**Driverless rice transplanter, six rows**

**Who and why**
- For rice farms, contractors and co-operatives that buy through farm-machinery dealers. Skilled drivers are scarce in the planting weeks.
- It steers and plants by itself. One attendant (80 kg) may ride along to reload seedlings, and can drive it by hand.

**Work**
- Rows 300 mm apart; hills 220 to 280 mm apart (one spacing will do); depth settable from 15 to 30 mm.
- Standard nursery mats, 280 x 580 mm, 6.5 kg. A hill uses about 2 cm² of mat.
- At least 500 m of planting on the mats carried.
- 70 kg of fertilizer, laid 30 to 60 mm beside each row.
- Planting speed of 1.2 m/s or more, within 50 mm of the planned line.

**Field**
- Mud and water 250 mm deep over a hard pan, with rolling resistance up to a quarter of the loaded weight.
- The planting unit lifts at least 100 mm clear of the mud for turns.
- Rain, fertilizer dust; about 200 hours a season.
- 2.5 hours' work per fill or charge. No mains power at the field.

**Limits**
- Empty mass under 900 kg.
- Up to 3.7 m long and 3.5 m high; width within the 2.55 m road limit.
- 12 V electrical system, for dealers' spares.

**Safety**
- A stop command ends driving and planting and applies the brake.

**Business**
- 300 machines a year. A middle-priced product: cost matters, but so does a season without breakdowns.
- We are a mid-sized farm-machinery maker with machining, gear cutting, sheet and tube work, welding, coating and assembly. Regular suppliers cover forgings, castings, plastics, rubber, springs, electronics, engines and hydraulics.

The designer's answer:

**What the mud asks for**

I start with weight. At the limit of 900 kg, plus mats, fertilizer and attendant, the machine comes to about 1,170 kg, or 11.5 kN. A quarter of that is 2.9 kN of pull. At 1.2 m/s this is 3.4 kW at the wheels, or 5.7 kW from the engine if hydrostatic drive and gears pass 60%. With the planter it makes about 7 kW. A battery for 2.5 hours would hold 17.5 kWh and weigh nearly 120 kg, with nowhere to charge it. I take an 8.3 kW air-cooled petrol engine and an 11 L tank.

The wheels are narrow, solid and lugged: 650 mm in front, 900 mm behind. Wide tyres would press into the planting rows. The rear lugs are 80 mm wide on a 1,360 mm track, so they pass 30 mm inside the outermost row lines, and a rotating cage levels the ruts before planting.

All four wheels drive. A hydrostatic unit gives stepless speed and reverse from one lever, which an electric push rod can move; a shifted gearbox would need a clutch and several actuators. Front and rear are geared together, so their ground speeds must agree. The front has a second 17:68 stage where the rear has 13:72 finals, and 72/13 ÷ 4 equals 900/650 exactly. The front reduction is 4 x 4 x 18/14 x 38/12 = 65. The pull then needs 2,870 x 0.325 / 65 / 0.85 = 17 N m from the hydrostatic motor, rated at 20. At 3,050 rpm the machine runs at 1.6 m/s. The front axle has a differential; the rear has self-releasing side clutches.

The keys are the weak link. With the pull shared by four wheels, the rear crown gear passes on the share of both rear wheels, 2 x 718 x 0.45 x 13/72 = 117 N m. Through one key on a 20 mm shaft that would be 11.7 kN on 14 x 2.5 mm, or 330 MPa. If the rear pair pulls alone it doubles to about 670 MPa, beyond ordinary key steel. I keep the common 20 mm shafts and bearings, but in place of this key the crown gear has a spline of six teeth, 25 mm outside and 21 mm inside, so that it slides past the side clutch's seat. Six flanks of 1.85 x 21 mm share 10.2 kN at 44 MPa, or 88 MPa if the rear pair pulls alone. The side clutches' keys go in after the gear, which can't pass them. The planter's feed shaft takes the same gear and has the same spline; this costs a broach, and an overload test is still to come.

**Axles and frame**

The frame is two 60 x 40 x 6 mm rails with welded cross tubes. Both axles bolt beneath it on 8 mm plates. With three quarters of the weight on the rear axle, each wheel takes 4.3 kN, 340 mm outside its plate: 1.5 kN m. In the 50 x 10 mm S355 axle tube that is 137 MPa. The same moment crosses the inner flange joints, where the worst M8 bolt sees about 7 kN.

The front hubs must steer, drive and sit in mud. Bevel gears carry the drive down inside each kingpin, which leans 10 degrees. This brings the steering axis to 43 mm from the wheel's middle at the ground, instead of 100 mm. Taper roller bearings carry the swivel, and triple-lip seals close the wheel shafts.

**Steering that a person can take over**

A proportional valve and cylinder would steer, but would need a second path for the steering wheel. I turn the column instead. A 400 W servo with a 30:1 reducer and release clutch drives it through equal gears, ahead of a hydraulic booster with 10.5:1 reduction. On concrete, a front wheel with 2.9 kN needs about 0.8 x 2,900 x 0.051 = 118 N m. The tie rods pull about 150 mm from the pitman arm's axis and 160 mm from the kingpins, so the pair needs 2 x 118 x 150 / 160 = 220 N m near straight ahead, and about 250 at full lock; the drive is rated at 340. Lugs stop the pitman arm at 36 degrees each way, before the inner tie rod reaches its dead centre.

Two satellite antennas stand 1,220 mm apart, so heading is known even at rest. They sit on a bar above the loaded shelves. The servo's 24 V comes from a converter on the 12 V system. Blower, meters, clutch, electronics and lamps draw about 21 A from a 30 A alternator; the battery covers steering peaks.

**Planting**

At 1.2 m/s and 255 mm spacing each row needs 282 hills a minute. A crank with one claw would turn at 282 rpm and shake. A rotary case with two claws needs 141 rpm. Four rotor turns per front-wheel turn give 2,042 / 8 = 255 mm.

The claw must meet the mat at 25 degrees and leave the soil at 83. Non-circular gears could do that, but need special cutting. I use five equal 26-tooth gears, which keep each planet's attitude constant, and a slot in the planet that drives a crank offset by 6 mm. The price is a sliding 6 mm pin that will wear.

A self-reversing screw with 28 mm lead shuttles the platform 280 mm: 14 mm a pick. At each end a cam turns the belts on by 14 mm. A mat gives about 812 hills, or 207 m, so I carry three per row. Two lie end to end on each lane, 1,160 mm on 1,244 mm of support, and six more lie on side shelves.

A torque limiter set at 25 N m gives 79 N m at the line shaft, or 2.9 kN in an 06B chain that breaks at about 8.9 kN.

The planter hangs on parallel links and one pulling cylinder. With mats and hitch I estimate 283 kg. The starting pull is 2.8 x 757 / 268 = 7.9 kN; the 50/25 cylinder gives 14.7 kN at 100 bar. Three floats carry the planter on the mud, and the middle one's tilt governs the lift valve.

Fertilizer hoppers stand outboard, clear of the mats. Gravity hoses would lie too flat on their way to the rows, so a blower carries the grains.

**Making 300 a year**

Frame, racks and wheels are sawn, bent and welded steel. Large covers are thermoformed ASA; hood, hoppers and floats are rotomoulded. Injection tools for a floor 1.5 m wide would not pay. Gear cases are A356 castings with 2 degrees of draft on the split ones; the hollow elbows need cores. Their flanges are much thicker than their walls, so they need risers and chills against porosity. The twelve planting arms per machine justify metal dies. The twenty bevel gears are forged to shape, case-hardened and ground, with teeth thinned by 0.6 mm for backlash. Spur gears are hobbed. Engine, hydraulics, actuators, tyres and navigation units are bought.

Axles and transmission are built first and the welded frame is lowered onto them. Steering, engine, wheels and planter follow, then decks, hoppers, racks, electronics and hood. Looms tie to welded bridges under the floor; the float's lead follows the top link and crosses near the roll axis. Fuel goes in through the hood, but lifting the hood means first removing the steering wheel, speed lever and boot.

**Check against the brief**

- Rows: met, 300 mm. Hills: met, 255 mm, until slip passes 14%.
- Depth: met, with settings of 15, 23 and 30 mm. Float holes in one upright row would run together at steps of 8 and 7 mm, and 13 mm apart they would miss both 15 and 30 mm. So the outer two in the carrier plates stand 11 mm ahead of the middle one.
- Mats: 620 m without slip, met. Lanes are 281 mm wide at the floor and 284 at the top; walls with more slope, 273 mm apart at the floor, would squeeze a 280 mm mat. This leaves 11 mm between the lanes for the 8 mm star wheels that turn the belts. Feeding is to be tested.
- Fertilizer: met, about 53 L per hopper, of which 35 kg of urea at 0.75 kg/L fills 47, and 43 mm beside the row. The seat is laid out for the 80 kg attendant; to be load-tested.
- Speed: met by gearing, 1.6 m/s. Pull: met by the crown gear's spline, but not shown on motor torque. The wheels take 17 of the rated 20 N m, and the same motor turns the planter, whose limiter passes up to 25 x 14/18 / 4 = 4.9 N m. The planter's working torque has to be worked out; above 3 N m it asks for a larger motor. The other keys, which a hard stop loads more than the pull does, and grip in the mud are to be tested. The counter gear's key already fails on paper: the brake's full 60 N m puts 60 x 4 / 0.01 = 24 kN on it, or 690 MPa. On concrete, a braked front wheel puts as much on its kingpin shaft's keys: 0.8 x 2,900 x 0.325 x 12/38 / 0.01 = 24 kN. These gears need splines too, or the brake less torque.
- Line within 50 mm: to be tested. Driving by hand: steering wheel and speed rocker are drawn, but still to be tried.
- Mud: the middle clears the hard pan by about 380 mm, but the front hubs dip 25 mm into 250 mm of mud. Sealing is to be tested, as are rain and dust.
- Lift: met, about 200 mm above such mud when level, 150 mm with 3 degrees of roll.
- Running time: about 3 hours at 7 kW and 0.5 L/kWh; to be tested.
- Season: each push-rod spring works 1.7 million times in 200 hours. It is to be shot-peened, and needs a life test. So do the sliding crank pins, which work as often; if they wear out sooner, they need sliding blocks. The rear axle's 137 MPa and 7 kN are loads at rest: shocks, and fatigue at the plates' welds, must be worked out before release.
- Mass: estimated at 780 kg; to be weighed.
- Size: met, about 3.3 m long with the planter swinging up, 2.30 m wide, 3.16 m high.
- 12 V: met.
- Stop: missed. The button cuts ignition, steering and planting, while the brake keeps its own supply. Its push rod may need 2.2 s, or 3.5 m at full speed, and it depends on the controller. Steering has no brake, and nothing senses a person ahead. The brake must close by spring when the stop circuit opens, without the controller, at the cost of current to hold it off. Three things have to be worked out: how the spring gets past the push rod, whose screw holds the lever still; its force, since the brake's full 60 N m is 60 x 65 / 0.325 = 12 kN at the wheels, more than the loaded machine weighs, and could throw the attendant; and a magnet that holds it off with only part of the 9 A that the alternator has left, since this must also put back what steering takes from the battery. A sensor for people, ahead and behind, must open that circuit from farther away than the measured stopping distance. Which kind tells a person from rain and rice, and where it sees past the planter, has to be found in the field. To be tested before anyone works near it.
- Cost: not costed; parts and hours have to be priced for 300 a year before release.

The model that follows has neither the spring-closed brake, nor the sensors for people, nor gear seats that bear the brake's torque. I can't release it until all three are in it.

design.py (build123d, millimetres) builds the pieces and their assembly, and ends with product, the parts list, where each made piece names the folder of its shop programs. Its other words: bodies: what moves as one, the first standing still; joins: how the copies of a body hold; joints: a tree, each at 0 in the pose drawn; stops: copies that meet at the end of a range; loops: pins that close a linkage; couples: gears, screws, belts and cables; followers: pushed along until they touch; rolls: how it runs on the floor; springs: their two ends; order: each copy with the way it comes from, and how far; show: about six seconds of the product at work; along: threaded on before the wire is fixed; carries: the load of its use; yearly: how many are made in a year; spec: the ratings, loads, sizes and flows of such a product; drives: what moves each axis; tools: tool points with their payload; harnesses: wires and cables with their ends, holds and runs, cut to length; tolerances: datums, sizes and fits that matter, by piece. Part 1 of 7:

FILE: design.py
import functools
import math
from contextlib import contextmanager

from build123d import *

# The machine drives toward -y, its left side is +x, and the origin lies on the ground under the front axle.


def sin(degrees):
    return math.sin(math.radians(degrees))


def cos(degrees):
    return math.cos(math.radians(degrees))


def ring(d, count, start=0, centre=(0, 0)):
    """Points evenly spaced on a circle."""
    return [(centre[0] + d / 2 * cos(start + 360 * k / count), centre[1] + d / 2 * sin(start + 360 * k / count)) for k in range(count)]


def corners(x, y, centre=(0, 0)):
    return [(centre[0] + i * x, centre[1] + j * y) for i in (-1, 1) for j in (-1, 1)]


# ---- Standard sizes
BEARINGS = {6004: (20, 42, 12), 6005: (25, 47, 12), 6206: (30, 62, 16)}  # ISO 15: bore, outside, width
TAPER_BORE, TAPER_OUTSIDE, TAPER_WIDTH, CUP_WIDTH, CUP_RACE = 40, 68, 19, 14.5, (56.5, 63.6)  # ISO 355 32008; the race at the back and the front of its cup
KEYS = {20: (6, 6, 3.5, 2.8)}  # DIN 6885 by shaft: width, height, depth in the shaft, depth in the hub
KEY_LENGTH = 20
SEAT_20, SEAT_25, SEAT_30, SEAT_40 = 20.02, 25.02, 30.02, 40.02  # shaft seats of bearings and gears, m6
SLIP_20 = 19.98  # g6: a keyed hub of 20 H7 slides on by hand, and no press loads the bearings of a bought unit
HEXAGONS = {5: (8, 3.5, 4.7), 6: (10, 4, 5.2), 8: (13, 5.3, 6.8), 10: (16, 6.4, 8.4), 12: (18, 7.5, 10.8), 16: (24, 10, 14.8), 20: (30, 12.5, 18)}  # flats, ISO 4017 head, nut
PITCH = {3: 0.5, 4: 0.7, 5: 0.8, 6: 1, 8: 1.25, 10: 1.5, 12: 1.75, 16: 2, 20: 2.5}  # ISO 261 coarse
CLEAR = {3: 3.4, 4: 4.5, 5: 5.5, 6: 6.6, 8: 9, 10: 11, 12: 13.5}  # ISO 273 medium
SPOT_FACE, SPOT_DEPTH = 15, 2  # DIN 974-1 for an M8 cap screw, through the cast skin
PILOT, RIVET_HOLE, RIVET_HEAD = 3.8, 7, 1  # for a 4.8 tapping screw, and for an M5 rivet nut
LEAD_IN = 0.6  # chamfer on shaft ends and bores
EDGE_BREAK = 0.3  # on cut edges that a hand meets
DRAFT = 2

STEEL, FRAME_STEEL, SHAFT_STEEL, GEAR_STEEL, STAINLESS = "mild steel S235", "structural steel S355", "alloy steel 42CrMo4", "case-hardening steel 16MnCr5", "stainless steel 304"
CAST_ALLOY, BAR_ALLOY, PROFILE_ALLOY, BRONZE, ACETAL = "aluminium A356", "aluminium 6061-T6", "aluminium 6063-T6", "phosphor bronze", "acetal (POM)"
WHITE, BLACK, GREY = "#e6e4de paint", "#2b2c2e paint", "#6f706c paint"
WHITE_PLASTIC, BLUE_PLASTIC, BLACK_PLASTIC = "#ecebe6 plastic", "#3558c0 plastic", "#26292d plastic"
LEFT, RIGHT, REAR, FRONT, UP, DOWN = (1, 0, 0), (-1, 0, 0), (0, 1, 0), (0, -1, 0), (0, 0, 1), (0, 0, -1)
SIDES = {-1: "right", 1: "left"}

# ---- Wheels
FRONT_WHEEL, FRONT_TYRE_WIDTH, FRONT_RIM, FRONT_LUGS = 650, 78, 500, 18
REAR_WHEEL, REAR_TYRE_WIDTH, REAR_RIM, REAR_LUGS = 900, 50, 800, 16
REAR_TRACK = 1360
RIM_THICKNESS, FRONT_RIM_WIDTH = 10, 50
REAR_RIM_TUBE = (20, 40, 3)  # depth, width and wall of its rolled tube
SPOKE, SPOKES = (25, 4), 3
HUB_D, HUB_LENGTH, HUB_MIDDLE = 60, 68, 45  # the last from the hub's nose to the wheel's plane
HUB_HEX, GEAR_HEX = 26, 32  # the wheel shafts take and give their torque on hexagons
WEB_REACH, WEB_THICKNESS = 270, 3
FRONT_SPOKE_ANGLE, REAR_SPOKE_ANGLE = 5, 68  # up from rearward

# ---- Gears (module, teeth, teeth)
BACKLASH = 0.06  # of the module, on each gear
FIRST_STAGE, SECOND_STAGE, FINAL_STAGE, FINAL_SHIFT = (2, 17, 68), (2.5, 17, 68), (3, 13, 72), 0.4
BEVEL_MODULE, BEVEL_BACKLASH = 4, 0.6
CROWN_SPLINE = 21, 25, 5  # inner and outer diameter, and width of its six teeth; it slides past the 20 mm seats
BEVELS = {  # teeth, mate's teeth, shaft angle, face width, apex to back face, hub, bore
    "small": (14, 18, 90, 14, 53, 34, 20), "large": (18, 14, 90, 14, 48, 36, 20),
    "pinion": (12, 38, 90, 20, 86, 34, 20), "crown": (38, 12, 90, 20, 48, 44, CROWN_SPLINE[0]),
    "axle": (14, 18, 100, 13, 50, 34, 20), "kingpin": (18, 14, 100, 13, 50, 36, 20),
    "hub pinion": (12, 38, 100, 20, 83, 34, 20), "hub crown": (38, 12, 100, 20, 39, 50, GEAR_HEX)}

# ---- The port by which all axle pieces meet
PORT, PORT_FLANGE, PORT_SPIGOT, FLANGE_THICKNESS = 80, 120, 14, 10
PORT_BOLTS = ring(100, 4, 45)
CASE_RIM, CASE_REGISTER, CASE_BOLTS = 200, 160, ring(180, 6, 30)
AXLE_TUBE, FLANGE_NECK, SLEEVE_LENGTH = (50, 10), 24, 50
OIL_PLUGS = [(0, -70), (0, 70)]  # all joint faces of the cases get liquid gasket
PINION_PORT = 101  # from a bevel pair's apex to the face that carries its sleeve

# ---- Gearbox and front axle
AXLE_Z, DRIVE_LINE_FALL = 560, 4
COUNTER_X, INPUT_Y, FINAL_X = (m * (a + b) / 2 for m, a, b in (SECOND_STAGE, FIRST_STAGE, FINAL_STAGE))
GEARBOX_ROOM = [(0, 0, 94), (COUNTER_X, 0, 78), (175, -46, 20), (175, 62, 20), (COUNTER_X, INPUT_Y, 64)]
GEARBOX_DEPTH, GEARBOX_FACE, GEARBOX_WALL, OUTPUT_X = 136, 152, 6, 84
GEARBOX_SCREWS, GEARBOX_DOWELS = [(-93, 55), (-93, -55), (66, -99), (170, -82), (183, 110), (26, 133)], [(-45, 98), (120, -91)]
GEARBOX_VENT = (38, 103)  # above the oil, of which the lift cylinder draws its share
RING_X, RING_WIDTH, DRUM, DRUM_LENGTH = -20, 24, (121, 4.5), 97
DRUM_BOLTS = corners(29, 41)
CARRIER_NOSE = GEARBOX_FACE - RING_X - RING_WIDTH - 2  # from the left port to the ring gear
KINGPIN_X, KINGPIN_LEAN, KINGPIN_LOCK, ELBOW_FACE = 489, 10, 46, 65
KINGPIN_LENGTH = (AXLE_Z - FRONT_WHEEL / 2) / cos(KINGPIN_LEAN)
FRONT_SPAN = KINGPIN_X - ELBOW_FACE - GEARBOX_FACE
SWIVEL_SEAT, SWIVEL_STACK, SWIVEL_LIP = 25, 60, 8  # where the swivel bearings begin under the port, their length with the spacer, and the seat of the seal above them
SWIVEL_TOP, SWIVEL_RIM, SWIVEL_PAD, SWIVEL_ARM = KINGPIN_LENGTH - ELBOW_FACE - SWIVEL_SEAT, 32, 50, 100
ARM_BOLTS, KNUCKLE_ARM, KNUCKLE_BAR = [(0, -22), (0, 22)], 150, 25
FRONT_HUB_NOSE = 55
HANGER_X, HANGER_THICKNESS, FRONT_HANGER_BOLTS, REAR_HANGER_BOLTS = 332, 8, (-85, -50, 50, 85), (-100, -65, 85, 120)

# ---- Rear axle
REAR_CROSS = 1100  # from the front cross shaft, along the drive line
REAR_CROSS_Y, REAR_CROSS_Z = REAR_CROSS * cos(DRIVE_LINE_FALL), AXLE_Z - REAR_CROSS * sin(DRIVE_LINE_FALL)
WHEELBASE = REAR_CROSS_Y + math.sqrt(FINAL_X ** 2 - (REAR_CROSS_Z - REAR_WHEEL / 2) ** 2)
FINAL_WAY = (0, WHEELBASE - REAR_CROSS_Y, REAR_WHEEL / 2 - REAR_CROSS_Z)
BEVEL_FLOOR, BEVEL_RIM, BEVEL_TOP = -76, 66, 110
FINAL_ROOM, FINAL_DEPTH, FINAL_FACE, FINAL_NOSE = [(0, 0, 60), (FINAL_X, 0, 115)], 20, 42, 45
FINAL_SCREWS, FINAL_DOWELS = [(-73, 0), (30, 95), (30, -95), (191, 111), (191, -111), (256, 0)], [(116, 127), (-29, -67)]
FINAL_EAR = 14  # height of the bolt ears
FINAL_PLUGS = [(FINAL_X + 80, -58), (FINAL_X + 80, 58)]
FINAL_SPLIT = REAR_TRACK / 2 - HUB_MIDDLE - FINAL_NOSE
REAR_SPAN = {-1: FINAL_SPLIT - FINAL_FACE - OUTPUT_X - BEVEL_TOP, 1: FINAL_SPLIT - FINAL_FACE + OUTPUT_X + BEVEL_FLOOR}
JOINT_LENGTH = 90
PROPELLER_LENGTH = REAR_CROSS - COUNTER_X - 2 * (PINION_PORT + SLEEVE_LENGTH + 2 + JOINT_LENGTH)

# ---- Frame rails and lift pivots
RAIL, RAIL_X, RAIL_Z, RAIL_Y = (60, 40, 6), 360, 760, (-590, 1240)
RAIL_BOLTS = [(y, 0) for y in (*FRONT_HANGER_BOLTS, *(REAR_CROSS_Y + y for y in REAR_HANGER_BOLTS))]  # hold the axles by friction
LINK, LINK_DROOP, LINK_Y, LOWER_PIVOT_Z, UPPER_PIVOT_Z, PIN_HOLE, FLAG = 620, 20.5, 1007, 566, 834, 20.3, 23

# ---- Frame and decks
FLOOR_Z, REAR_DECK_Z, PANEL, TREAD = 820, 990, 5, 4
CROSS_TUBE, POST_TUBE = (40, 30, 2), (40, 40, 3)
FLOOR_TUBES_Y, SEAT_TUBE_Y, REAR_TUBES_Y, REAR_POSTS_Y = (-10, 330, 660), 595, (775, 1220), (722, LINK_Y - 60)
JOISTS, REAR_JOISTS_Y, FRONT_JOIST_Y = {-160: 280, 490: 340}, (945, 1085), -500  # y, and where each begins
RIM_X, FLOOR_HALF, FLOOR_END = 1090, 757, 682
FLOOR_SCREWS_X, SIDE_SCREWS_X, STAND_SCREWS_X = (400, 735), (815, 1055), (200, 250)
FLOOR_PLAN, FLOOR_SKIRT, FLOOR_OPENING = [(-820, 740), (-820, -512), (-150, -748), (150, -748), (820, -512), (820, 740)], 735, ((-120, 120), (-585, -78))
RIM_TUBE, RAIL_TUBE, SMALL_TUBE, BUMPER_TUBE = (32, 2.5, 52), (28, 2, 60), (22, 2, 45), (34, 2.5, 100)
RACK_X, RACK_Y = 780, -360
RIM_PATH = [(RACK_X + 20, RACK_Y, 804), (880, RACK_Y, 804), (RIM_X, -120, 804), (RIM_X, 722, 804), (RIM_X, 722, 974), (RIM_X, 1240, 974)]
RIGHT_RIM_PATH = [(-x, y, z) for x, y, z in RIM_PATH]
BUMPER_Z, BUMPER_PLAN = 713, [(RACK_X, RACK_Y - 20), (RACK_X, -523), (150, -745)]
BUMPER_PATH = [(-x, y, 0) for x, y in BUMPER_PLAN] + [(x, y, 0) for x, y in BUMPER_PLAN[::-1]]
BUMPER_WAY = (Vector(BUMPER_PLAN[1]) - Vector(BUMPER_PLAN[2])).normalized()
FRONT_STEP_PATH = [(-148, 0, -9), (-115, 0, -128), (115, 0, -128), (148, 0, -9)]
SIDE_STEP_PATH, SIDE_STEP_Y = [(0, -190, 0), (0, -190, -300), (0, 190, -300), (0, 190, 0)], 240
HANDRAIL_X, HANDRAIL_PATH, CROSS_RAIL_Z = 775, [(0, 660, FLOOR_Z), (0, 660, 1760), (0, 1220, 1760), (0, 1220, REAR_DECK_Z)], 1680
GRAB_PATH, GRAB_Z = [(0, 0, 0), (260, 0, 0), (260, 0, -130)], 1605
HOPPER_GUARD_PATH = [(0, 0, 0), (350, 0, 0), (350, 0, -390)]
POLE_ROD, POLE_PATH, POLE_Y = (10, 0, 300), [(0, 0, 0), (0, 0, 310), (0, 270, 870)], -770
MARKER_ROD, MARKER_PATH = (14, 2, 30), [(0, 0, 0), (-40, 0, 0), (-165, 0, -95)]

# ---- Racks, arch and antennas
POST_Z, LADDER_Z, LADDER_HALF, RACK_TUBE = (696, 1235), (1260, 2345), 130, (25, 2, 50)
LADDER_PATH = [(0, y, z) for y, z in ((-LADDER_HALF, LADDER_Z[0]), (-LADDER_HALF, LADDER_Z[1]), (LADDER_HALF, LADDER_Z[1]), (LADDER_HALF, LADDER_Z[0]))]
SHELVES_Z, RUNGS_Z, SHELF, SHELF_X, SHELF_THICKNESS = (1310, 1790, 2265), (1775, 2060, 2250), (322, 650, 26), 965, 3
SHELF_TUBE, SHELF_SCREWS = (19, 1.5, 45), corners(75, LADDER_HALF)
SHELF_PATH = [(RACK_X + 7 - SHELF_X, -LADDER_HALF, 0), (145, -LADDER_HALF, 0), (145, LADDER_HALF, 0), (RACK_X + 7 - SHELF_X, LADDER_HALF, 0)]
TOOL_BOXES = {-1: ((-330, 0), (-130, 250), (1030, 1255)), 1: ((0, 330), (-160, 40), (975, 1240))}  # from the outer face of each post
BOX_WALL, BOX_BOLTS_Z = 3, (1130, 1200)
ARCH_TUBE, ARCH_Z = (25, 2.5, 110), 2700
ARCH_PATH = [(x, 0, z) for x, z in ((-RACK_X, LADDER_Z[1] + 12.5), (-RACK_X, ARCH_Z), (RACK_X, ARCH_Z), (RACK_X, LADDER_Z[1] + 12.5))]
ANTENNA_BAR, BAR_HALF, BAR_Y, BAR_BOLTS = (80, 50, 2.5), 660, RACK_Y + 25, [(-540, -25), (540, -25)]
BAR_TOP = ARCH_Z + ARCH_TUBE[0] / 2 + ANTENNA_BAR[1]
GNSS_X, AERIALS, ANTENNA_SCREWS = (-610, 610), {"Radio aerial": (-460, 400), "Mobile aerial": (0, 310), "Remote aerial": (460, 235)}, [(-26, 0), (26, 0)]

# ---- Hood: height, half width, front, widest place and rear of each section
HOOD_ROWS = [(FLOOR_Z + PANEL, 218, -700, -320, -38), (900, 222, -722, -325, -44), (1020, 238, -700, -330, -48), (1150, 256, -632, -320, -40),
             (1260, 258, -556, -290, -10), (1350, 236, -470, -250, 20), (1410, 196, -392, -205, 31), (1450, 150, -322, -165, 32)]
HOOD_WALL, BONNET_THICKNESS, TAPE, HOOD_FULLNESS = 4, 3, 0.15, 2.1
BONNET_PLANE = Plane((0, -703, 1010), LEFT, (0, -sin(36), cos(36)))
FILLER_Y, FILLER_HOLE, HOOD_VENTS = -250, 70, [(z, turn) for z in range(1160, 1401, 40) for turn in (156, 168, 180, 192, 204)]
HOOD_SCREWS = [(0, -680), *corners(194, 20, (0, -255))]
LAMP_OUTLINE = [(42, 1115), (150, 1205), (185, 1305), (125, 1312), (66, 1240)]  # seen from the front

# ---- Seat and hoppers
SEAT_BASE, SEAT_Z, SEAT_STAND_Y, SEAT_SCREWS = ((-300, 300), (270, 680)), 1164, (312, 615), [(x, 330) for x in (-170, -130, 130, 170)]
HOPPER_X, HOPPER_Y, HOPPER_Z, HOPPER_WALL, LATCH_DROP = 970, 950, 1292, 4, 70
HOPPER_ROWS = [(0, 170, 420), (100, 300, 460), (405, 336, 496)]  # height, width, length
METERS_Y, METER_MOTOR_Y, METER_DROP, METER_SCREW_X = (-100, 0, 100), -170, 47, 48
METER_SCREWS = [(side * METER_SCREW_X, y) for y in (METER_MOTOR_Y, *METERS_Y) for side in SIDES]
STAND_HALF, STAND_Y, AIR_PIPE_Z, MANIFOLD = 98, (-195, 290), 1215, ((-96, -36), (-125, 125), (-132, -38))

# ---- Engine, transmission and steering
CRANK, BELT_PLANE, PULLEYS = (-455, 670), 275, (112, 125)
ENGINE_FEET, ENGINE_FOOT_Z, MOUNT_HEIGHT = corners(100, 138, (10, 0)), -135, 25
HST_INPUT, HST_CONTROL = (85, 45), (112, -38)  # from its output
CONTROL_LEVER, LEVER_X, ACTUATOR_LENGTH, ACTUATOR_STROKE = 90, 299, 280, 80
COLUMN_LEAN, COLUMN_LENGTH, STEERING_WHEEL, STEERING_WHEEL_AT = 10, 1180, 360, (0, 5, 1620)
COLUMN = Plane(STEERING_WHEEL_AT, LEFT, (0, sin(COLUMN_LEAN), cos(COLUMN_LEAN))).offset(-COLUMN_LENGTH)
BOOSTER_TOP, BOOSTER_RATIO, STEERING_RANGE, STEERING_GEAR = 310, 10.5, 36, (2, 50)
GEAR_SET_SCREWS, COLUMN_D = (19.5, 36), 30
STEERING_PLATE = 12
STEERING_GEAR_Z = STEERING_PLATE + 8  # of both gears, above the faces of booster and servo
STEERING_NOW = 15  # of the pitman arm, to the left
SERVO_AT = (0, -STEERING_GEAR[0] * STEERING_GEAR[1])
BOOSTER_BOLTS, SERVO_SCREWS, GEAR_COVER_BOLTS = ring(66, 4, 45), ring(70, 4, 45, SERVO_AT), corners(82, 60, (0, -50))
PITMAN_BALL, BALL_HEIGHT, COLUMN_TUBE = (25, 178), 20, (BOOSTER_TOP + STEERING_GEAR_Z + 53, 1120)
PITMAN_HUB, PITMAN_END, STOP_LUG, STOP_LUG_REACH = 32, 18, 24, 60
PITMAN_FLANK = math.degrees(math.atan2(PITMAN_BALL[1], PITMAN_BALL[0]) - math.acos((PITMAN_HUB - PITMAN_END) / math.hypot(*PITMAN_BALL)))  # the way its left edge faces
CONVERTER_AT, VALVE_X = (-200, -15), 120

# ---- Hitch
LINK_TUBE, HITCH_TUBE, LUG_THICKNESS, LUG_REACH, LUG_GAP = (40, 40, 4), (50, 50, 5), 8, 35, 41.4
LOWER_LINK_X, TOP_LINK_X, CYLINDER_X, HITCH_POST_X = HANGER_X - LUG_GAP / 2, -45, -150, 150
HITCH_PIN_Y, HITCH_LOW_Z, HITCH_HIGH_Z = LINK_Y + LINK * cos(LINK_DROOP), LOWER_PIVOT_Z - LINK * sin(LINK_DROOP), UPPER_PIVOT_Z - LINK * sin(LINK_DROOP)
HITCH_Y = HITCH_PIN_Y + LUG_REACH + HITCH_TUBE[0] / 2
LIFT_RANGE, ROLL_RANGE, ROLL_STOP_X, ROLL_STOP_HEIGHT, ROLL_BOSS = [0, 44], 6, (190, 230), 20, 58
LIFT_STROKE = [-188, 12]  # the piston bottoms before the top link can reach the rear deck
BEAM_Y, BEAM_Z, BEAM_HALF = HITCH_Y + 110, HITCH_LOW_Z - 50, 872
ROLL_SPRING_ENDS = (175 + LUG_REACH, HITCH_Y, HITCH_HIGH_Z), (410, BEAM_Y, BEAM_Z + 25 + LUG_REACH)
ROLL_SPRING_LENGTH = round(math.dist(*ROLL_SPRING_ENDS)) - 50

# ---- Planter drive
ROWS, ROW_PITCH, HEX, HEX_HOLE, PLATE = 6, 300, 17, 17.1, 6
ROW_X = [(k - (ROWS - 1) / 2) * ROW_PITCH for k in range(ROWS)]
CASE_X = [-2 * ROW_PITCH, 0, 2 * ROW_PITCH]
CHAIN_PITCH, CHAIN_ROLLER, SPROCKET_TEETH, CHAIN_LINKS, LEVELLER_LINKS = 9.525, 6.35, 18, 106, 50  # ISO 606 06B-1
SPROCKET_R = CHAIN_PITCH / 2 / sin(180 / SPROCKET_TEETH)
CHAIN_SPAN, LEVELLER_SPAN = ((links - SPROCKET_TEETH) / 2 * CHAIN_PITCH for links in (CHAIN_LINKS, LEVELLER_LINKS))
CASE_RISE, UPRIGHT_RISE = 8, 108
LINE = (1935, 147)  # y and z of the line shaft
ROTOR, FEED, LEVELLER = (ring(2 * span, 1, rise, LINE)[0] for span, rise in ((CHAIN_SPAN, CASE_RISE), (CHAIN_SPAN, UPRIGHT_RISE), (LEVELLER_SPAN, CASE_RISE + 180)))
CHAIN_ROOM, CHAIN_DEPTH, CHAIN_FACE, CHAIN_MOUNTS = [(0, 0, 35), (CHAIN_SPAN, 0, 35)], 10, 36, [(90, 0), (150, 0)]
CHAIN_SCREWS, CHAIN_DOWELS = corners(165, 45, (210, 0)), [(160, 45), (160, -45)]
FEED_X, UPRIGHT_X, FEED_CAM_X, FEED_CAM_REACH = 33, 250, (137, 155), 115
SCREW_X, SCREW_LENGTH, SCREW_LEAD, NUT_X = -100, 370, 28, -285
SHUTTLE, SHUTTLE_NOW = 280, -50
CARDAN_FRONT, CARDAN_REAR = 274, 223  # from each bevel apex to its cross
LEVELLER_DISC, LEVELLER_BARS, LEVELLER_BAR, LEVELLER_HALF = 174, 6, (25, 3), 850

# ---- Rotors and planting arms
# The claw points 25 degrees down as it cuts the mat and 83 as it lets go, which stands the seedling upright.
ROTOR_GEAR, ROTOR_GEAR_WIDTH, ROTOR_X, CRANK_OFFSET, CRANK_THROW, CRANK_PIN = (2, 26), 10, 105, 6, 11, 6
ROTOR_RADIUS = 2 * ROTOR_GEAR[0] * ROTOR_GEAR[1]
ROTOR_ROOM, ROTOR_DEPTH, ROTOR_FACE, BACK_DEPTH, BACK_FACE = [(-ROTOR_RADIUS, 0, 32), (ROTOR_RADIUS, 0, 32)], 11.5, 22.5, 7, 18
PLANET_AT, IDLER_AT, CRANK_AT, ROTOR_SCREWS = ring(2 * ROTOR_RADIUS, 2), ring(ROTOR_RADIUS, 2), ring(2 * (ROTOR_RADIUS - CRANK_OFFSET), 2), corners(75, 41)
ARM_Z, ARM_MIDDLE, ARM_DEPTH, ARM_HUB, ARM_PITCH, JOURNAL = 33, 12, 21, 40, 58, 20
ARM_OUTSIDE = [(46, 44), (-65, 44), (-65, 10), (-31, -36), (-6, -36), (24, -16), (46, 13)]
ARM_INSIDE = [(20, 36), (-60, 36), (-60, 18), (-36, 16), (-27, -31), (-11, -31), (20, -13)]
ARM_SCREWS, CLAW_SCREWS, CLAW_SEAT, CLAW_REACH = [(29, 5), (-45, 3)], [(11, 0), (32, 0)], 42, 112
CAM_R, CAM_COLLAR, CAM_LAG, LEVER_PIVOT, LEVER_LENGTH, LEVER_R = 18, 38, 122, (-19.5, -23), 50, 5
CAM = [(0, 0, 11), (*ring(2 * CAM_R - 4, 1, -40)[0], 2), (CAM_R - 12, 0, 12), (*ring(2 * CAM_R - 4, 1, 40)[0], 2)]
ROD_Y, ROD_LENGTH, SPRING_SEAT, ROD_SPRING, ROD_GUIDE = 27, 141, -59, 26.8, 20
ROTOR_NOW = CASE_RISE + 260

# ---- Seedling platform: y runs up the slope and z out of it
PLATFORM_FOOT, PLATFORM_SLOPE, PLATFORM_STRAIGHT, PLATFORM_RADIUS, PLATFORM_BEND, PLATFORM_TOP = (2124, 268), 64, 520, 600, 30, 150
PLATFORM_HALF, PLATFORM_TUBE, PLATFORM_TUBES_Y, TOP_TUBE_Y = ROWS * ROW_PITCH / 2, (30, 30, 1.5), (55, 470), 60
PLATFORM_KNEE = PLATFORM_STRAIGHT + PLATFORM_RADIUS * sin(PLATFORM_BEND / 2) / cos(PLATFORM_BEND / 2)
SLOPE = Plane((0, *PLATFORM_FOOT), RIGHT, (0, sin(PLATFORM_SLOPE), cos(PLATFORM_SLOPE))).location
UPPER_SLOPE = Pos(0, PLATFORM_STRAIGHT, -PLATFORM_RADIUS) * Rot(-PLATFORM_BEND, 0, 0) * Pos(0, 0, PLATFORM_RADIUS)
LANE_THICKNESS, LANE_SCREWS, LANE_WINDOW, EXTENSION = 3, (-105, 105), (100, 420), (35, 410)
ROLLERS_Y, ROLLER_Z, ROLLER_D, BELT_X, BELT_WIDTH, STAR_X, STAR_FINGERS = (130, 390), -19, 35, 53, 80, (-ROW_PITCH, 0), 8
ROLLER_PLATES_X = (-862, -335, 335, 862)
BEARER_AT, BEARER_HALF, GUIDE_HALF, GUIDE_SCREWS, SHOE_X, SHOE_WIDTH = (1, -19.5), 1000, 1060, [(x, -6) for x in (-940, -320, 320, 940)], 320, 20
ARCH_BAR_AT = (22, -62)
ARCH_BAR = (SLOPE * UPPER_SLOPE * Pos(0, *ARCH_BAR_AT)).position
STAY_TUBE, EDGE_TUBE, HOLDER_ROD = (28, 2, 70), (22, 1.5, PLATFORM_RADIUS - 15), (10, 0, 20)
STAY_PATH = [(side * (BEAM_HALF - STAY_TUBE[0] / 2), y, z) for side, y, z in ((-1, 1985, 265), (-1, ARCH_BAR.Y, ARCH_BAR.Z), (1, ARCH_BAR.Y, ARCH_BAR.Z), (1, 1985, 265))]
EDGE_PATH = [(0, 36, -15), (0, PLATFORM_KNEE - 4, -15), tuple((UPPER_SLOPE * Pos(0, PLATFORM_TOP, -15)).position)]
HOLDERS_Y, HOLDER_Z = (70, 300, 510), 95
HOLDER_PATH = [(side * (PLATFORM_HALF + 11), 0, z) for side, z in ((-1, -4), (-1, HOLDER_Z), (1, HOLDER_Z), (1, -4))]
GUARD_TUBE, GUARD_PATH = (22, 2, 50), [(0, 0, 0), (245, 0, 0), (245, 250, 0)]
MUD_GUARD_SCREWS, CHAIN_GUARD_SCREWS = [(x, 5) for x in (-780, -260, 260, 780)], [(1790, 215), (1930, 215)]

# ---- Floats
FLOAT_PIVOT, FLOAT_SLOT, FLOAT_SWING, DEPTH_HOLES = (2108, 119), -78, 4, [(-11, -8), (0, 0), (-11, 7)]  # the last from the pivot, for depths of 15, 23 and 30
FLOAT_TOP, FLOAT_HEIGHT, FLOAT_WALL = -50, 40, 3
FLOAT_SEAT, TILT_SENSOR_AT, TILT_SENSOR_SCREWS, OPENER_TOP = FLOAT_TOP + RIVET_HEAD, (-80, -125), [(0, -26), (0, 26)], 58
FLOAT_PLAN = [(150, -215), (215, -160), (215, -58), (62, -58), (62, 340)]  # one half
FLOAT_SCREWS, OPENER_AT, OPENER_SCREWS = [(20, -70), (20, 0)], (193, -40), [(0, -45), (0, -75)]
FLOAT_NUTS = FLOAT_SCREWS + [(side * OPENER_AT[0], OPENER_AT[1] + y) for side in SIDES for _, y in OPENER_SCREWS] + [(TILT_SENSOR_AT[0], TILT_SENSOR_AT[1] + y) for _, y in TILT_SENSOR_SCREWS]

# ---- Electrics and hydraulics
BATTERY, BATTERY_AT, BATTERY_BOLTS, BATTERY_POLES = (129.5, 238, 215), (-272, 825, 545), [(0, -135), (0, 135)], {"plus": (40, -63), "minus": (-40, -95)}
MAIN_FUSE, LUG = (0, -32, 14), 2  # its stud from the pole, and the thickness of a cable lug
STRAP, STRAP_WIDTH, STRAP_HALF = (2, 0, 3), 30, [(148, 1), (BATTERY[1] / 2 + 1.2, 1), (BATTERY[1] / 2 + 1.2, BATTERY[2] + 1)]
STRAP_PATH = [(0, -y, z) for y, z in STRAP_HALF] + [(0, y, z) for y, z in STRAP_HALF[::-1]]
TRAY = 5
TRAY_Z, TRAY_WINDOW = FLOOR_Z + PANEL + TRAY, ((-190, 110), (505, 574))
UNITS = {  # size, and place on the tray under the seat
    "RTK receiver": ((44, 120, 90), (-170, 420)), "Fuse box": ((84, 130, 55), (-98, 410)),
    "Navigation computer": ((54, 130, 110), (165, 425)), "Attitude sensor": ((40, 36, 28), (165, 553))}
BOARD, BOARD_AT, STANDOFF = (140, 90, 1.6), (40, 400), 10
BOARD_SCREWS, COVER_SCREWS = corners(64, 39) + [(-28, 39), (22, 39)], [(-83, 0), (83, 0)]
BOARD_SOCKETS = {  # place of pin 1, and the nets by pin
    "J1": ((-54, 33), "+12V +12V CAN_H RUN GND GND CAN_L KEY".split()),
    "J2": ((-17, 31), "HST_A BRAKE_A CAN_H CLUTCH HST_POS BRAKE_POS ANGLE SPEED GND GND HST_B BRAKE_B CAN_L +12V SENSE_5V SENSE_5V SENSE_5V SENSE_5V GND GND".split()),
    "J3": ((31, 31), "LIFT_UP LIFT_DOWN METER_L METER_R LIFT_POS COUNT_L COUNT_R BLOWER GND +12V +12V +12V +12V SENSE_5V SENSE_5V SENSE_5V GND GND".split())}
FUSE_STUDS, STARTER_STUDS = {"plus": (18, 50), "minus": (-18, 50)}, {"plus": (-168, 90), "minus": (-200, 90)}
PLUGS = {"Deutsch 2": (11, 16), "Deutsch 3": (15.5, 16), "Deutsch 4": (15.5, 16), "Deutsch 6": (20, 16), "Deutsch 8": (24.5, 16), "Superseal 2": (14, 13), "SB50": (35.5, 16), "XT60": (15.5, 8.2),
         "M12 5": (11,), "SMA": (4,), "fitting": (9,)}
SOCKETS = {  # plug, middle of the mouth and way out, on each bought unit
    "RTK receiver": {"data": ("M12 5", (0, -45, 98), UP), **{k: ("SMA", (0, 50 - 18 * k, 98), UP) for k in range(5)}},
    "Fuse box": {"logic": ("Deutsch 8", (18, -45, 63), UP), "steering": ("SB50", (-17, -15, 63), UP), "front": ("Deutsch 6", (22, -15, 63), UP), "rear": ("Deutsch 6", (22, 15, 63), UP)},
    "Navigation computer": {"bus": ("Deutsch 4", (0, -48, 118), UP), "receiver": ("M12 5", (0, -20, 118), UP), "float": ("M12 5", (0, 5, 118), UP), "attitude": ("M12 5", (0, 30, 118), UP)},
    "Float sensor": {"data": ("M12 5", (0, 0, 30), UP)},
    "Attitude sensor": {"data": ("M12 5", (0, 0, 36), UP)},
    "Converter": {"in": ("SB50", (0, -43, 20), FRONT), "out": ("XT60", (35, 43, 20), REAR)},
    "Lift valve": {"up": ("Deutsch 2", (78, 0, 55), UP), "down": ("Deutsch 2", (-78, 0, 55), UP), "in": ("fitting", (20, 0, 68), UP), "tank": ("fitting", (-20, 0, 68), UP), "ram": ("fitting", (-43, 34, 30), RIGHT)},
    "Stop button": {"loop": ("Deutsch 4", (48, 0, 32), LEFT)},
    "Blower": {"supply": ("Deutsch 3", (103, -125, 171), LEFT)},
    "Meter motor": {"supply": ("Deutsch 6", (0, 0, -138), DOWN)},
    "Engine block": {"ignition": ("Deutsch 2", (-200, 118, 65), REAR), "fuel": ("fitting", (40, 123, 235), REAR)},
    "Fuel tank": {"tap": ("fitting", (40, 200, -6), DOWN)},
    "Actuator body": {"supply": ("Deutsch 6", (45, -68, 0), FRONT)},
    "Brake case": {"encoder": ("Deutsch 3", (0, -64, 72), FRONT)},
    "HST case": {"pump": ("fitting", (HST_INPUT[0], HST_INPUT[1] + 41, 30), REAR), "tank": ("fitting", (140, 10, 70), LEFT)},
    "Booster case": {"encoder": ("Deutsch 3", (-56, 0, 85), RIGHT), "in": ("fitting", (70, 13, 255), LEFT), "out": ("fitting", (70, -13, 235), LEFT)},
    "Steering servo": {"supply": ("XT60", (-38, 0, -110), RIGHT), "bus": ("Deutsch 2", (-38, 0, -160), RIGHT)},
    "Planting clutch coil": {"supply": ("Deutsch 2", (-68, 0, 5), RIGHT)},
    **{piece: {"feed": ("SMA", (0, 22, 16), REAR)} for piece in ("GNSS antenna", *AERIALS)},
    "Lift cylinder barrel": {"oil": ("fitting", (65, 0, -38), DOWN), "sensor": ("Deutsch 3", (60, 38, 0), REAR)}}
BRIDGE_HEIGHT = 9
HOSE_X = (500, 535, 825)  # where the fertilizer hoses cross the planter beam
FREE_LENGTHS = {  # of each harness, from hold to hold
    "Pump hose": [255, 245],
    "Booster hose": [315, 355, 350, 220],
    "Return hose": [220, 465],
    "Lift hose": [410, 210],
    "Fuel hose": [140],
    "Right fertilizer hose 1": [880, 950, 600],
    "Right fertilizer hose 2": [750, 950, 480],
    "Right fertilizer hose 3": [505, 960, 460],
    "Left fertilizer hose 1": [880, 950, 600],
    "Left fertilizer hose 2": [750, 950, 480],
    "Left fertilizer hose 3": [505, 960, 460],
    "Controller supply": [90, 180, 280],
    "Receiver lead": [480],
    "Attitude sensor lead": [240],
    "Battery cables": [275, 355, 300, 140, 380, 165, 140, 370, 160],
    "Front loom": [265, 325, 370, 88, 300, 355, 275, 120, 120, 125, 430, 270, 325, 315, 290, 345, 440, 365, 370, 355, 495, 505],
    "Servo supply": [180],
    "Rear loom": [275, 375, 135, 230, 300, 210, 265, 240, 225, 240, 435, 220, 225, 240, 435, 220, 260, 430],
    "Float sensor lead": [425, 150, 305, 405, 405, 330, 345],
    "Antenna cables": [155, 475, 475, 165, 460, 310, 310, 270, 510, 300, 430, 355, 355, 220, 155, 155, 155, 150, 215, 190, 230, 270, 305, 345],
}


# ======== Sketches and features that many pieces share
PIECES = {}


def title(make):
    words = [w.upper() if w in ("hst", "gnss", "rtk") else w for w in make.__name__.split("_")[1:]]
    return " ".join(words)[0].upper() + " ".join(words)[1:]


def made(material, finish, **more):
    """Enters a made piece in the parts list."""
    def enter(make):
        PIECES[title(make)] = {"folder": make.__name__[5:], "material": material, "finish": finish, **more}
        return functools.cache(make)
    return enter


def bought(unit, material, finish, grams, **more):
    """Enters a bought piece in the parts list."""
    def enter(make):
        PIECES[title(make)] = {"bought": unit, "material": material, "finish": finish, "grams": grams, **more}
        return functools.cache(make)
    return enter


def level(z):
    return Plane.XY.offset(z)


def tapped(d, points, z0, z1, plane=Plane.XY):
    """The tapped holes of a bought unit."""
    return [{"male": False, "d": d, "pitch": PITCH[d], "from": list(plane.from_local_coords((*p, z0))), "to": list(plane.from_local_coords((*p, z1)))} for p in points]


def studs(points, z):
    """The M8 terminals of a bought unit."""
    return [{**thread, "male": True} for thread in tapped(8, points, z, z + 14)]


def bosses(d, z0, z1, points=((0, 0),), plane=Plane.XY, mode=Mode.ADD):
    """Cylinders from z0 to z1 above a plane."""
    with Locations(*[plane.location * Pos(*p, (z0 + z1) / 2) for p in points]):
        Cylinder(d / 2, abs(z1 - z0), mode=mode)


def holes(d, z0, z1, points=((0, 0),), plane=Plane.XY):
    bosses(d, z0, z1, points, plane, Mode.SUBTRACT)


def blind_threads(d, z0, z1, points, plane=Plane.XY):
    """Tapped from z0 to z1; the core hole goes two pitches further."""
    holes(d, z0, z1, points, plane)
    holes(round(d - PITCH[d] + 0.01, 1), z0, z1 + math.copysign(2 * PITCH[d], z1 - z0), points, plane)


def cast_bosses(d, z0, z1, points):
    """Drafted bosses, d across at their tip z1."""
    root = d / 2 + abs(z1 - z0) * sin(DRAFT) / cos(DRAFT)
    with Locations(*[(*p, (z0 + z1) / 2) for p in points]):
        Cone(*((root, d / 2) if z1 > z0 else (d / 2, root)), abs(z1 - z0))


def block(x, y, z, radius=0, mode=Mode.ADD):
    """A box between the limits x, y and z, with all its edges rounded."""
    box = Solid.make_box(*(abs(b - a) for a, b in (x, y, z)), Plane((min(x), min(y), min(z))))
    add(box.fillet(radius, box.edges()) if radius else box, mode=mode)


def outline(points, radius=0, plane=Plane.XY):
    """A polygon with rounded corners."""
    if sum(a[0] * b[1] - a[1] * b[0] for a, b in zip(points, [*points[1:], points[0]])) < 0:
        points = points[::-1]
    with BuildSketch(plane) as sketch:
        Polygon(*points, align=None)
        if radius:
            fillet(sketch.vertices(), radius)
    return sketch.sketch


def panel(x, y, radius=0, plane=Plane.XY):
    return outline([(x[0], y[0]), (x[1], y[0]), (x[1], y[1]), (x[0], y[1])], radius, plane)


def hexagon(flats, plane=Plane.XY):
    return outline(ring(flats / cos(30), 6), 0, plane)


def hull(circles, grow=0, plane=Plane.XY):
    """The outline stretched round circles (x, y, r), which are listed anticlockwise."""
    ways = [math.degrees(math.atan2(b[1] - a[1], b[0] - a[0]) - math.acos((a[2] - b[2]) / math.dist(a[:2], b[:2]))) for a, b in zip(circles, [*circles[1:], circles[0]])]
    rim = lambda c, way: (c[0] + (c[2] + grow) * cos(way), c[1] + (c[2] + grow) * sin(way))
    with BuildSketch(plane) as sketch:
        with BuildLine():
            for k, c in enumerate(circles):
                ThreePointArc(rim(c, ways[k - 1]), rim(c, ways[k - 1] + (ways[k] - ways[k - 1]) % 360 / 2), rim(c, ways[k]))
                Line(rim(c, ways[k]), rim(circles[(k + 1) % len(circles)], ways[k]))
        make_face()
    return sketch.sketch


def profile(points, plane=Plane.XY):
    """A half section (diameter, z) to revolve about the plane's normal."""
    return outline([(d / 2, z) for d, z in points], 0, Plane(plane.origin, plane.x_dir, -plane.y_dir))


def stepped(start, steps, bores=(), edge=LEAD_IN):
    """The half section of a turned piece: steps and bores are (diameter, z at which it ends); outer corners are chamfered."""
    def stairs(rows):
        return [p for (d, z), before in zip(rows, [start, *(z for _, z in rows)]) for p in ((d / 2, before), (d / 2, z))]
    loop = [Vector(p) for p in stairs(steps) + stairs(bores or [(0, steps[-1][1])])[::-1]]
    points = []
    for a, b, c in zip([loop[-1], *loop], loop, [*loop[1:], loop[0]]):
        size = min(edge, (b - a).length / 2.5, (c - b).length / 2.5)
        points += [b + (a - b).normalized() * size, b + (c - b).normalized() * size] if b.X and size > 0.1 and (b - a).cross(c - b).Z > 0 else [b]
    return outline([(p.X, p.Y) for p in points], 0, Plane.XZ)


def keyseats(d, places, length=KEY_LENGTH):
    width, _, depth, _ = KEYS[d]
    with BuildSketch(Plane.YZ.offset(d / 2 - depth)) as sketch:
        with Locations(*[(0, z) for z in places]):
            SlotOverall(length, width, rotation=90)
    extrude(sketch.sketch, depth, mode=Mode.SUBTRACT)


def keyway(d, z0, z1):
    width, _, _, depth = KEYS[d]
    block((0, d / 2 + depth), (-width / 2, width / 2), (z0, z1), mode=Mode.SUBTRACT)


def keyed_bore(d, z0, z1):
    holes(d, z0, z1)
    keyway(round(d), z0, z1)


def flank(module, teeth, shift, backlash):
    """(radius, half the tooth's angle) from root to tip of a 20 degree involute."""
    r = module * teeth / 2
    base, root, tip = r * cos(20), r + (shift - 1.25) * module, r + (shift + 1) * module
    involute = lambda radius: math.tan(math.acos(base / radius)) - math.acos(base / radius)
    half = (module * (math.pi / 2 + 2 * shift * sin(20) / cos(20)) - backlash) / (2 * r) + involute(r)
    low = max(base, root + 0.2 * module)
    points = [(q, math.degrees(half - involute(q))) for q in (low + (tip - low) * f for f in (0, 0.45, 1))]
    return [(root, math.degrees(half - involute(max(base, root)))), *points]


def spur(module, teeth, z, shift=0):
    """A spur gear's outline, with a tooth on +x."""
    side = flank(module, teeth, shift, BACKLASH * module)
    spot = lambda k, i, hand: (side[i][0] * cos(360 * k / teeth + hand * side[i][1]), side[i][0] * sin(360 * k / teeth + hand * side[i][1]), z)
    edges = []
    for k in range(teeth):
        edges += [Edge.make_line(spot(k, 0, -1), spot(k, 1, -1)), Edge.make_three_point_arc(*(spot(k, i, -1) for i in (1, 2, 3))), Edge.make_line(spot(k, 3, -1), spot(k, 3, 1)),
                  Edge.make_three_point_arc(*(spot(k, i, 1) for i in (3, 2, 1))), Edge.make_line(spot(k, 1, 1), spot(k, 0, 1)), Edge.make_line(spot(k, 0, 1), spot(k + 1, 0, -1))]
    return Face(Wire(edges))


def box_section(size, plane):
    """The section of rectangular tube (width, height, wall)."""
    with BuildSketch(plane) as sketch:
        RectangleRounded(*size[:2], 1.6 * size[2])
        RectangleRounded(size[0] - 2 * size[2], size[1] - 2 * size[2], 0.6 * size[2], mode=Mode.SUBTRACT)
    return sketch.sketch


def box_tube(size, plane, start, end):
    """A length of rectangular tube along the plane's normal."""
    extrude(box_section(size, plane.offset(start)), end - start)


def round_tube(size, start, end, plane=Plane.XY):
    bosses(size[0], start, end, plane=plane)
    holes(size[0] - 2 * size[1], start, end, plane=plane)


def bent_line(points, radius):
    """Straights and arcs through a list of corners; radius may be one for each corner."""
    points, edges = [Vector(p) for p in points], []
    here = points[0]
    for k, (a, b, c) in enumerate(zip(points, points[1:], points[2:])):
        r = radius[k] if isinstance(radius, list) else radius
        u, v = (b - a).normalized(), (c - b).normalized()
        half = u.get_angle(v) / 2
        back = r * sin(half) / cos(half)
        edges += [Edge.make_line(here, b - u * back), Edge.make_three_point_arc(b - u * back, b + (v - u).normalized() * (r / cos(half) - r), b + v * back)]
        here = b + v * back
    return [*edges, Edge.make_line(here, points[-1])]


def bent_tube(size, points):
    """Tube or rod (diameter, wall, bend radius) swept through its corners."""
    d, wall, radius = size
    with BuildSketch(Plane(points[0], z_dir=Vector(points[1]) - Vector(points[0]))) as sketch:
        Circle(d / 2)
        if wall:
            Circle(d / 2 - wall, mode=Mode.SUBTRACT)
    sweep(sketch.sketch, Wire(bent_line(points, radius)))


def folded(points, thickness, plane, radius=None):
    """The section of folded sheet: the points run along one face, and the metal lies to their left."""
    radius, near = radius or 1.5 * thickness, [Vector(p) for p in points]
    ways = [(b - a).normalized() for a, b in zip(near, near[1:])]
    normals = [Vector(-w.Y, w.X) for w in (ways[0], *ways, ways[-1])]
    far = [p + (m + n) * (thickness / (1 + m.dot(n))) for p, m, n in zip(near, normals, normals[1:])]
    turns_left = [u.cross(v).Z > 0 for u, v in zip(ways, ways[1:])]
    edges = bent_line(near, [radius + thickness * left for left in turns_left]) + bent_line(far, [radius + thickness * (not left) for left in turns_left])
    face = Face(Wire([*edges, Edge.make_line(near[0], far[0]), Edge.make_line(near[-1], far[-1])]))
    return plane * (face if face.normal_at().Z > 0 else -face)


def break_edges(part, size, shortest=PLATE + 1):
    """Chamfers the square edges along the cuts in sheet, plate or a section, but not at screw holes; size 0 leaves the piece as cut."""
    normals = {}
    for face in part.faces():
        for edge in face.edges().filter_by(lambda e: e.radius > 5 if e.is_closed else e.length > shortest):
            normals.setdefault(edge, []).append(face.normal_at(edge @ 0.5))
    if size:
        chamfer([edge for edge, ways in normals.items() if ways[0].dot(ways[-1]) < 0.5], size)


def socket_plane(at, out):
    return Plane(at, REAR if out[0] else LEFT, out)


def sockets(piece):
    for plug, at, out in SOCKETS[piece].values():
        size, plane = PLUGS[plug], socket_plane(at, out)
        for grow, depth, mode in ((4, 11, Mode.ADD), (0.4, 2.5, Mode.SUBTRACT)):
            with BuildSketch(plane) as mouth:
                Circle((size[0] + grow) / 2) if len(size) == 1 else Rectangle(size[0] + grow, size[1] + grow)
            extrude(mouth.sketch, -depth, mode=mode)


# ======== Standard parts
@functools.cache
def make_bolt(d, length):
    flats, head, _ = HEXAGONS[d]
    with BuildPart() as part:
        extrude(hexagon(flats), head)
        bosses(d, -length, 0)
    return part.part


@functools.cache
def make_cap_screw(d, length):
    with BuildPart() as part:
        revolve(stepped(-length, [(d, 0), (1.5 * d + 1, d)], edge=0))
        extrude(hexagon(max(d - 1 - d // 8, 2.5), level(d / 2)), d, mode=Mode.SUBTRACT)
    return part.part


@functools.cache
def make_set_screw(d, length):
    with BuildPart() as part:
        bosses(d, -length, 0)
        extrude(hexagon(d / 2), -d / 2, mode=Mode.SUBTRACT)
    return part.part


@functools.cache
def make_tapping_screw(d, length):
    with BuildPart() as part:
        revolve(profile([(0, -length), (1, -length), (d, 0.8 * d - length), (d, 0), (1.9 * d, 0), (1.9 * d, 2.3), (6, 4), (0, 4)]))
        block((-2.2, 2.2), (-0.5, 0.5), (2, 4), mode=Mode.SUBTRACT)
        block((-0.5, 0.5), (-2.2, 2.2), (2, 4), mode=Mode.SUBTRACT)
    return part.part


@functools.cache
def make_nut(d):
    flats, _, height = HEXAGONS[d]
    with BuildPart() as part:
        extrude(hexagon(flats), height)
        revolve(profile([(0, height), (0.94 * flats, height), (0.8 * flats, height + 0.3 * d), (0, height + 0.3 * d)]))
        holes(d, 0, 2 * d)
    return part.part


@functools.cache
def make_washer(d):
    bore, outside, thickness = {8: (8.4, 16, 1.6), 12: (13, 24, 2.5), 16: (17, 30, 3), 20: (21, 37, 3)}[d]
    with BuildPart() as part:
        round_tube((outside, (outside - bore) / 2), 0, thickness)
    return part.part


@bought("closed-end blind rivet nut M5 with sealing head, sheet 3-5.5, stainless", "stainless steel", "stainless steel", 3.2, threads=tapped(5, [(0, 0)], -9, -18))
def make_rivet_nut():
    """Drawn before its neck is folded"""
    with BuildPart() as part:
        revolve(stepped(-20, [(RIVET_HOLE, 0), (10, RIVET_HEAD)], [(0, -18), (5, -9), (5.6, RIVET_HEAD)], 0))
    return part.part


@bought("oil plug M10 with sealing ring", "steel", "zinc steel", 9, threads=[{"male": True, "d": 10, "pitch": 1.5, "from": [0, 0, 0], "to": [0, 0, -12]}])
def make_oil_plug():
    with BuildPart() as part:
        revolve(stepped(-12, [(10, 0), (15, 4)], edge=0.3))
        extrude(hexagon(5), 4, mode=Mode.SUBTRACT)
    return part.part


@bought("gearbox breather plug M10 with sealing ring, filter and splash cap", "brass", "brass", 22, threads=[{"male": True, "d": 10, "pitch": 1.5, "from": [0, 0, 0], "to": [0, 0, -12]}])
def make_breather():
    with BuildPart() as part:
        revolve(stepped(-12, [(10, 0), (14, 12), (16, 20)], [(4, 16), (0, 20)], 0.3))
        extrude(hexagon(14.2, level(2)), 10)
        holes(2, -8, 8, [(0, 14.5)], Plane.XZ)
    return part.part


@made(STEEL, "zinc steel")
def make_end_washer():
    with BuildPart() as part:
        bosses(42, 0, 4)
        holes(CLEAR[8], 0, 4)
    return part.part


@functools.cache
def make_thin_nut(d):
    with BuildPart() as part:
        extrude(hexagon(1.5 * d), d / 2)
        holes(d, 0, d)
    return part.part


@functools.cache
def make_dowel(d, length):
    with BuildPart() as part:
        revolve(stepped(0, [(d, length)]))
    return part.part


@functools.cache
def make_spring_pin(d, length):
    with BuildPart() as part:
        round_tube((d, d / 5), -length / 2, length / 2)
    return part.part


@functools.cache
def make_key(width, length):
    shaft, (_, height, depth, _) = next(row for row in KEYS.items() if row[1][0] == width)
    with BuildPart() as part:
        with BuildSketch(Plane.YZ.offset(shaft / 2 - depth)):
            SlotOverall(length, width, rotation=90)
        extrude(amount=height)
    return part.part


@functools.cache
def make_inner_ring(size):
    bore, outside, width = BEARINGS[size]
    with BuildPart() as part:
        round_tube((bore + 0.32 * (outside - bore), 0.16 * (outside - bore)), 0, width)
        if bore > 25:
            round_tube((bore + 0.6 * (outside - bore), 0.2 * (outside - bore)), 4, width - 4)
    return part.part


@functools.cache
def make_outer_ring(size):
    bore, outside, width = BEARINGS[size]
    with BuildPart() as part:
        revolve(stepped(0, [(outside, width)], [(bore + 0.32 * (outside - bore) + 0.4, width)], 0.4))
        if bore > 25:
            holes(bore + 0.6 * (outside - bore) + 0.1, 3.95, width - 3.95)
    return part.part


# ======== Wheels
@made(FRAME_STEEL, GREY)
def make_wheel_hub():
    with BuildPart() as part:
        revolve(stepped(0, [(40, 16), (HUB_D, HUB_LENGTH)]))
        extrude(hexagon(HUB_HEX), HUB_LENGTH, mode=Mode.SUBTRACT)
    return part.part


@made(STEEL, GREY)
def make_front_rim():
    with BuildPart() as part:
        round_tube((FRONT_RIM, RIM_THICKNESS), -FRONT_RIM_WIDTH / 2, FRONT_RIM_WIDTH / 2)
    return part.part


@made(FRAME_STEEL, GREY)
def make_rear_rim():
    with BuildPart() as part:
        revolve(box_section(REAR_RIM_TUBE, Plane.XZ.shift_origin(((REAR_RIM - REAR_RIM_TUBE[0]) / 2, 0, 0))))
    return part.part


def spoke(rim_d, rim_depth):
    with BuildPart() as part:
        round_tube(SPOKE, HUB_D / 2, rim_d / 2 - rim_depth - 0.3, Plane.YZ)
    return part.part


@made(FRAME_STEEL, GREY)
def make_front_spoke():
    return spoke(FRONT_RIM, RIM_THICKNESS)


@made(FRAME_STEEL, GREY)
def make_rear_spoke():
    return spoke(REAR_RIM, REAR_RIM_TUBE[0])


@made(STEEL, GREY)
def make_wheel_web(edge=EDGE_BREAK):
    tips = [Vector(WEB_REACH, side * SPOKE[0] / 2).rotate(Axis.Z, 360 * k / SPOKES) for k in range(SPOKES) for side in (-1, 1)]
    with BuildPart() as part:
        with BuildSketch():
            with BuildLine():
                for k in range(0, 2 * SPOKES, 2):
                    Line(tips[k], tips[k + 1])
                    SagittaArc(tips[k - 1], tips[k], 55)
            make_face()
        extrude(amount=WEB_THICKNESS)
        holes(HUB_D + 0.4, 0, WEB_THICKNESS)
        break_edges(part, edge)
    return part.part

def tyre(d, width, rim_d, rim_width, count, lug_height, lug_width, lug_length):
    """Solid rubber with cross lugs, drafted both ways from its middle plane."""
    crown, tip = d - 2 * lug_height, math.sqrt(d * d / 4 - lug_length ** 2 / 9)
    with BuildPart() as part:
        revolve(profile([(rim_d, 0), (rim_d, rim_width / 2), (rim_d + 0.4 * (crown - rim_d), width / 2), (crown - 16, 0.36 * width), (crown - 4, 0.2 * width), (crown, 0)]))
        lug = outline([(rim_d / 2 + 0.25 * (crown - rim_d), -lug_length / 2), (tip, -lug_length / 3), (tip, lug_length / 3), (rim_d / 2 + 0.25 * (crown - rim_d), lug_length / 2)])
        extrude([lug.rotate(Axis.Z, 360 * k / count).face() for k in range(count)], lug_width / 2, taper=4)
        mirror(about=Plane.XY)
    return part.part


@bought(f"solid lugged paddy tyre {FRONT_WHEEL} x {FRONT_TYRE_WIDTH}", "rubber NR", "#45443f rubber", 8600)
def make_front_tyre():
    return tyre(FRONT_WHEEL, FRONT_TYRE_WIDTH - 4, FRONT_RIM, FRONT_RIM_WIDTH, FRONT_LUGS, 14, FRONT_TYRE_WIDTH, 64)


@bought(f"solid lugged paddy tyre {REAR_WHEEL} x {REAR_TYRE_WIDTH}", "rubber NR", "#45443f rubber", 5100)
def make_rear_tyre():
    return tyre(REAR_WHEEL, REAR_TYRE_WIDTH, REAR_RIM, REAR_RIM_TUBE[1], REAR_LUGS, 14, 80, 44)


# ======== Gears
def bevel_cone(kind):
    """Pitch cone angle, cone distance, the toe's share of it, and the teeth of the equivalent spur gear."""
    teeth, mate, shafts, width = BEVELS[kind][:4]
    angle = math.degrees(math.atan2(sin(shafts), mate / teeth + cos(shafts)))
    cone = BEVEL_MODULE * teeth / 2 / sin(angle)
    return angle, cone, 1 - width / cone, teeth / cos(angle)


def bevel_front(kind):
    angle, cone, toe, _ = bevel_cone(kind)
    return math.ceil(toe * (cone * cos(angle) + 1.3 * BEVEL_MODULE * sin(angle)))


@functools.cache
def bevel_blank(kind):
    """A straight bevel gear before it is bored: apex at the origin, a tooth on +x."""
    teeth, _, _, _, back, hub, _ = BEVELS[kind]
    angle, cone, toe, virtual = bevel_cone(kind)
    heel = lambda height, y=0: Vector(cone * sin(angle) + height * cos(angle), y, cone * cos(angle) - height * sin(angle))
    tip, root, front = heel(0.9 * BEVEL_MODULE), heel(-1.25 * BEVEL_MODULE), bevel_front(kind)
    side = [(r * cos(180 / virtual - a) - BEVEL_MODULE * virtual / 2, r * sin(180 / virtual - a)) for r, a in flank(BEVEL_MODULE, virtual, 0, BEVEL_BACKLASH)]
    side.append((1.3 * BEVEL_MODULE, side[-1][1] + 0.2))
    gap = [heel(h, y) for h, y in side] + [heel(h, -y) for h, y in side[::-1]]
    cutter = Solid.make_loft([Wire.make_polygon([p * share for p in gap]) for share in (toe - 0.08, 1.4)], ruled=True)
    disc = round(root.Z + 4)
    with BuildPart() as part:
        revolve(profile([(0, front), (2 * toe * root.X - 2, front), (2 * toe * tip.X, toe * tip.Z), (2 * tip.X, tip.Z), (2 * tip.X, disc), (hub, disc), (hub, back), (0, back)]))
        add([cutter.rotate(Axis.Z, 360 * (k + 0.5) / teeth) for k in range(teeth)], mode=Mode.SUBTRACT)
    return part.part


def bevel(kind):
    with BuildPart() as part:
        add(bevel_blank(kind))
        keyed_bore(BEVELS[kind][6], 0, BEVELS[kind][4])
    return part.part


def spline_section(inner, outer, width, z=0):
    """The outline of six straight-sided teeth."""
    with BuildSketch(level(z)) as sketch:
        for turn in (0, 60, 120):
            Rectangle(outer, width, rotation=turn)
        Circle(inner / 2)
    return sketch.sketch


def crown_seat():
    """The steps of a shaft under the crown gear: shoulder, run-out of the cutter, and spline."""
    front, back = bevel_front("crown"), BEVELS["crown"][4]
    return [(25, front), (CROWN_SPLINE[0] - 0.4, front + 3), (CROWN_SPLINE[1] - 0.3, back - 0.5)]


def cut_crown_spline():
    """The gear is tight on the bottoms of the gaps, which centre it."""
    (inner, outer, width), z0, z1 = CROWN_SPLINE, bevel_front("crown") + 1, BEVELS["crown"][4]
    extrude(hexagon(outer + 5, level(z0)) - spline_section(inner + 0.02, outer + 1, width - 0.04, z0), z1 - z0, mode=Mode.SUBTRACT)


@made(GEAR_STEEL, "blackened steel")
def make_small_bevel_gear():
    return bevel("small")


@made(GEAR_STEEL, "blackened steel")
def make_large_bevel_gear():
    return bevel("large")


@made(GEAR_STEEL, "blackened steel")
def make_bevel_pinion():
    return bevel("pinion")


@made(GEAR_STEEL, "blackened steel")
def make_crown_gear():
    with BuildPart() as part:
        add(bevel_blank("crown"))
        extrude(spline_section(*CROWN_SPLINE), BEVELS["crown"][4], mode=Mode.SUBTRACT)
    return part.part


@made(GEAR_STEEL, "blackened steel")
def make_axle_bevel_gear():
    return bevel("axle")


@made(GEAR_STEEL, "blackened steel")
def make_kingpin_bevel_gear():
    return bevel("kingpin")


@made(GEAR_STEEL, "blackened steel")
def make_hub_pinion():
    return bevel("hub pinion")


@made(GEAR_STEEL, "blackened steel")
def make_hub_crown_gear():
    with BuildPart() as part:
        add(bevel_blank("hub crown"))
        extrude(hexagon(GEAR_HEX), BEVELS["hub crown"][4], mode=Mode.SUBTRACT)
    return part.part


@made(GEAR_STEEL, "blackened steel")
def make_input_shaft():
    end = GEARBOX_FACE + 14
    with BuildPart() as part:
        revolve(stepped(-end, [(SEAT_20, end)]))
        extrude(spur(*FIRST_STAGE[:2], 8), 22)
        keyseats(20, (13 - end, end - 13))
    return part.part


@made(GEAR_STEEL, "blackened steel")
def make_countershaft():
    with BuildPart() as part:
        revolve(stepped(-GEARBOX_DEPTH, [(SEAT_20, -31), (26, 8), (SEAT_20, GEARBOX_DEPTH)]))
        extrude(spur(*SECOND_STAGE[:2], RING_X - 1), RING_WIDTH + 2)
        keyseats(20, (-44, 19, 44))
    return part.part


@made(GEAR_STEEL, "blackened steel")
def make_counter_gear():
    with BuildPart() as part:
        extrude(spur(FIRST_STAGE[0], FIRST_STAGE[2], 0), 18)
        revolve(stepped(0, [(40, 23)]))
        keyed_bore(20, 0, 23)
    return part.part


@made(GEAR_STEEL, "blackened steel")
def make_ring_gear():
    with BuildPart() as part:
        extrude(spur(SECOND_STAGE[0], SECOND_STAGE[2], 3), RING_WIDTH - 3)
        revolve(stepped(0, [(DRUM[0] - 2 * DRUM[1] - 0.4, 6)]))
        holes(20.1, 0, RING_WIDTH)
        keyway(20, 0, RING_WIDTH)  # lets the half shaft's key pass
        holes(8, 0, RING_WIDTH, DRUM_BOLTS)
    return part.part
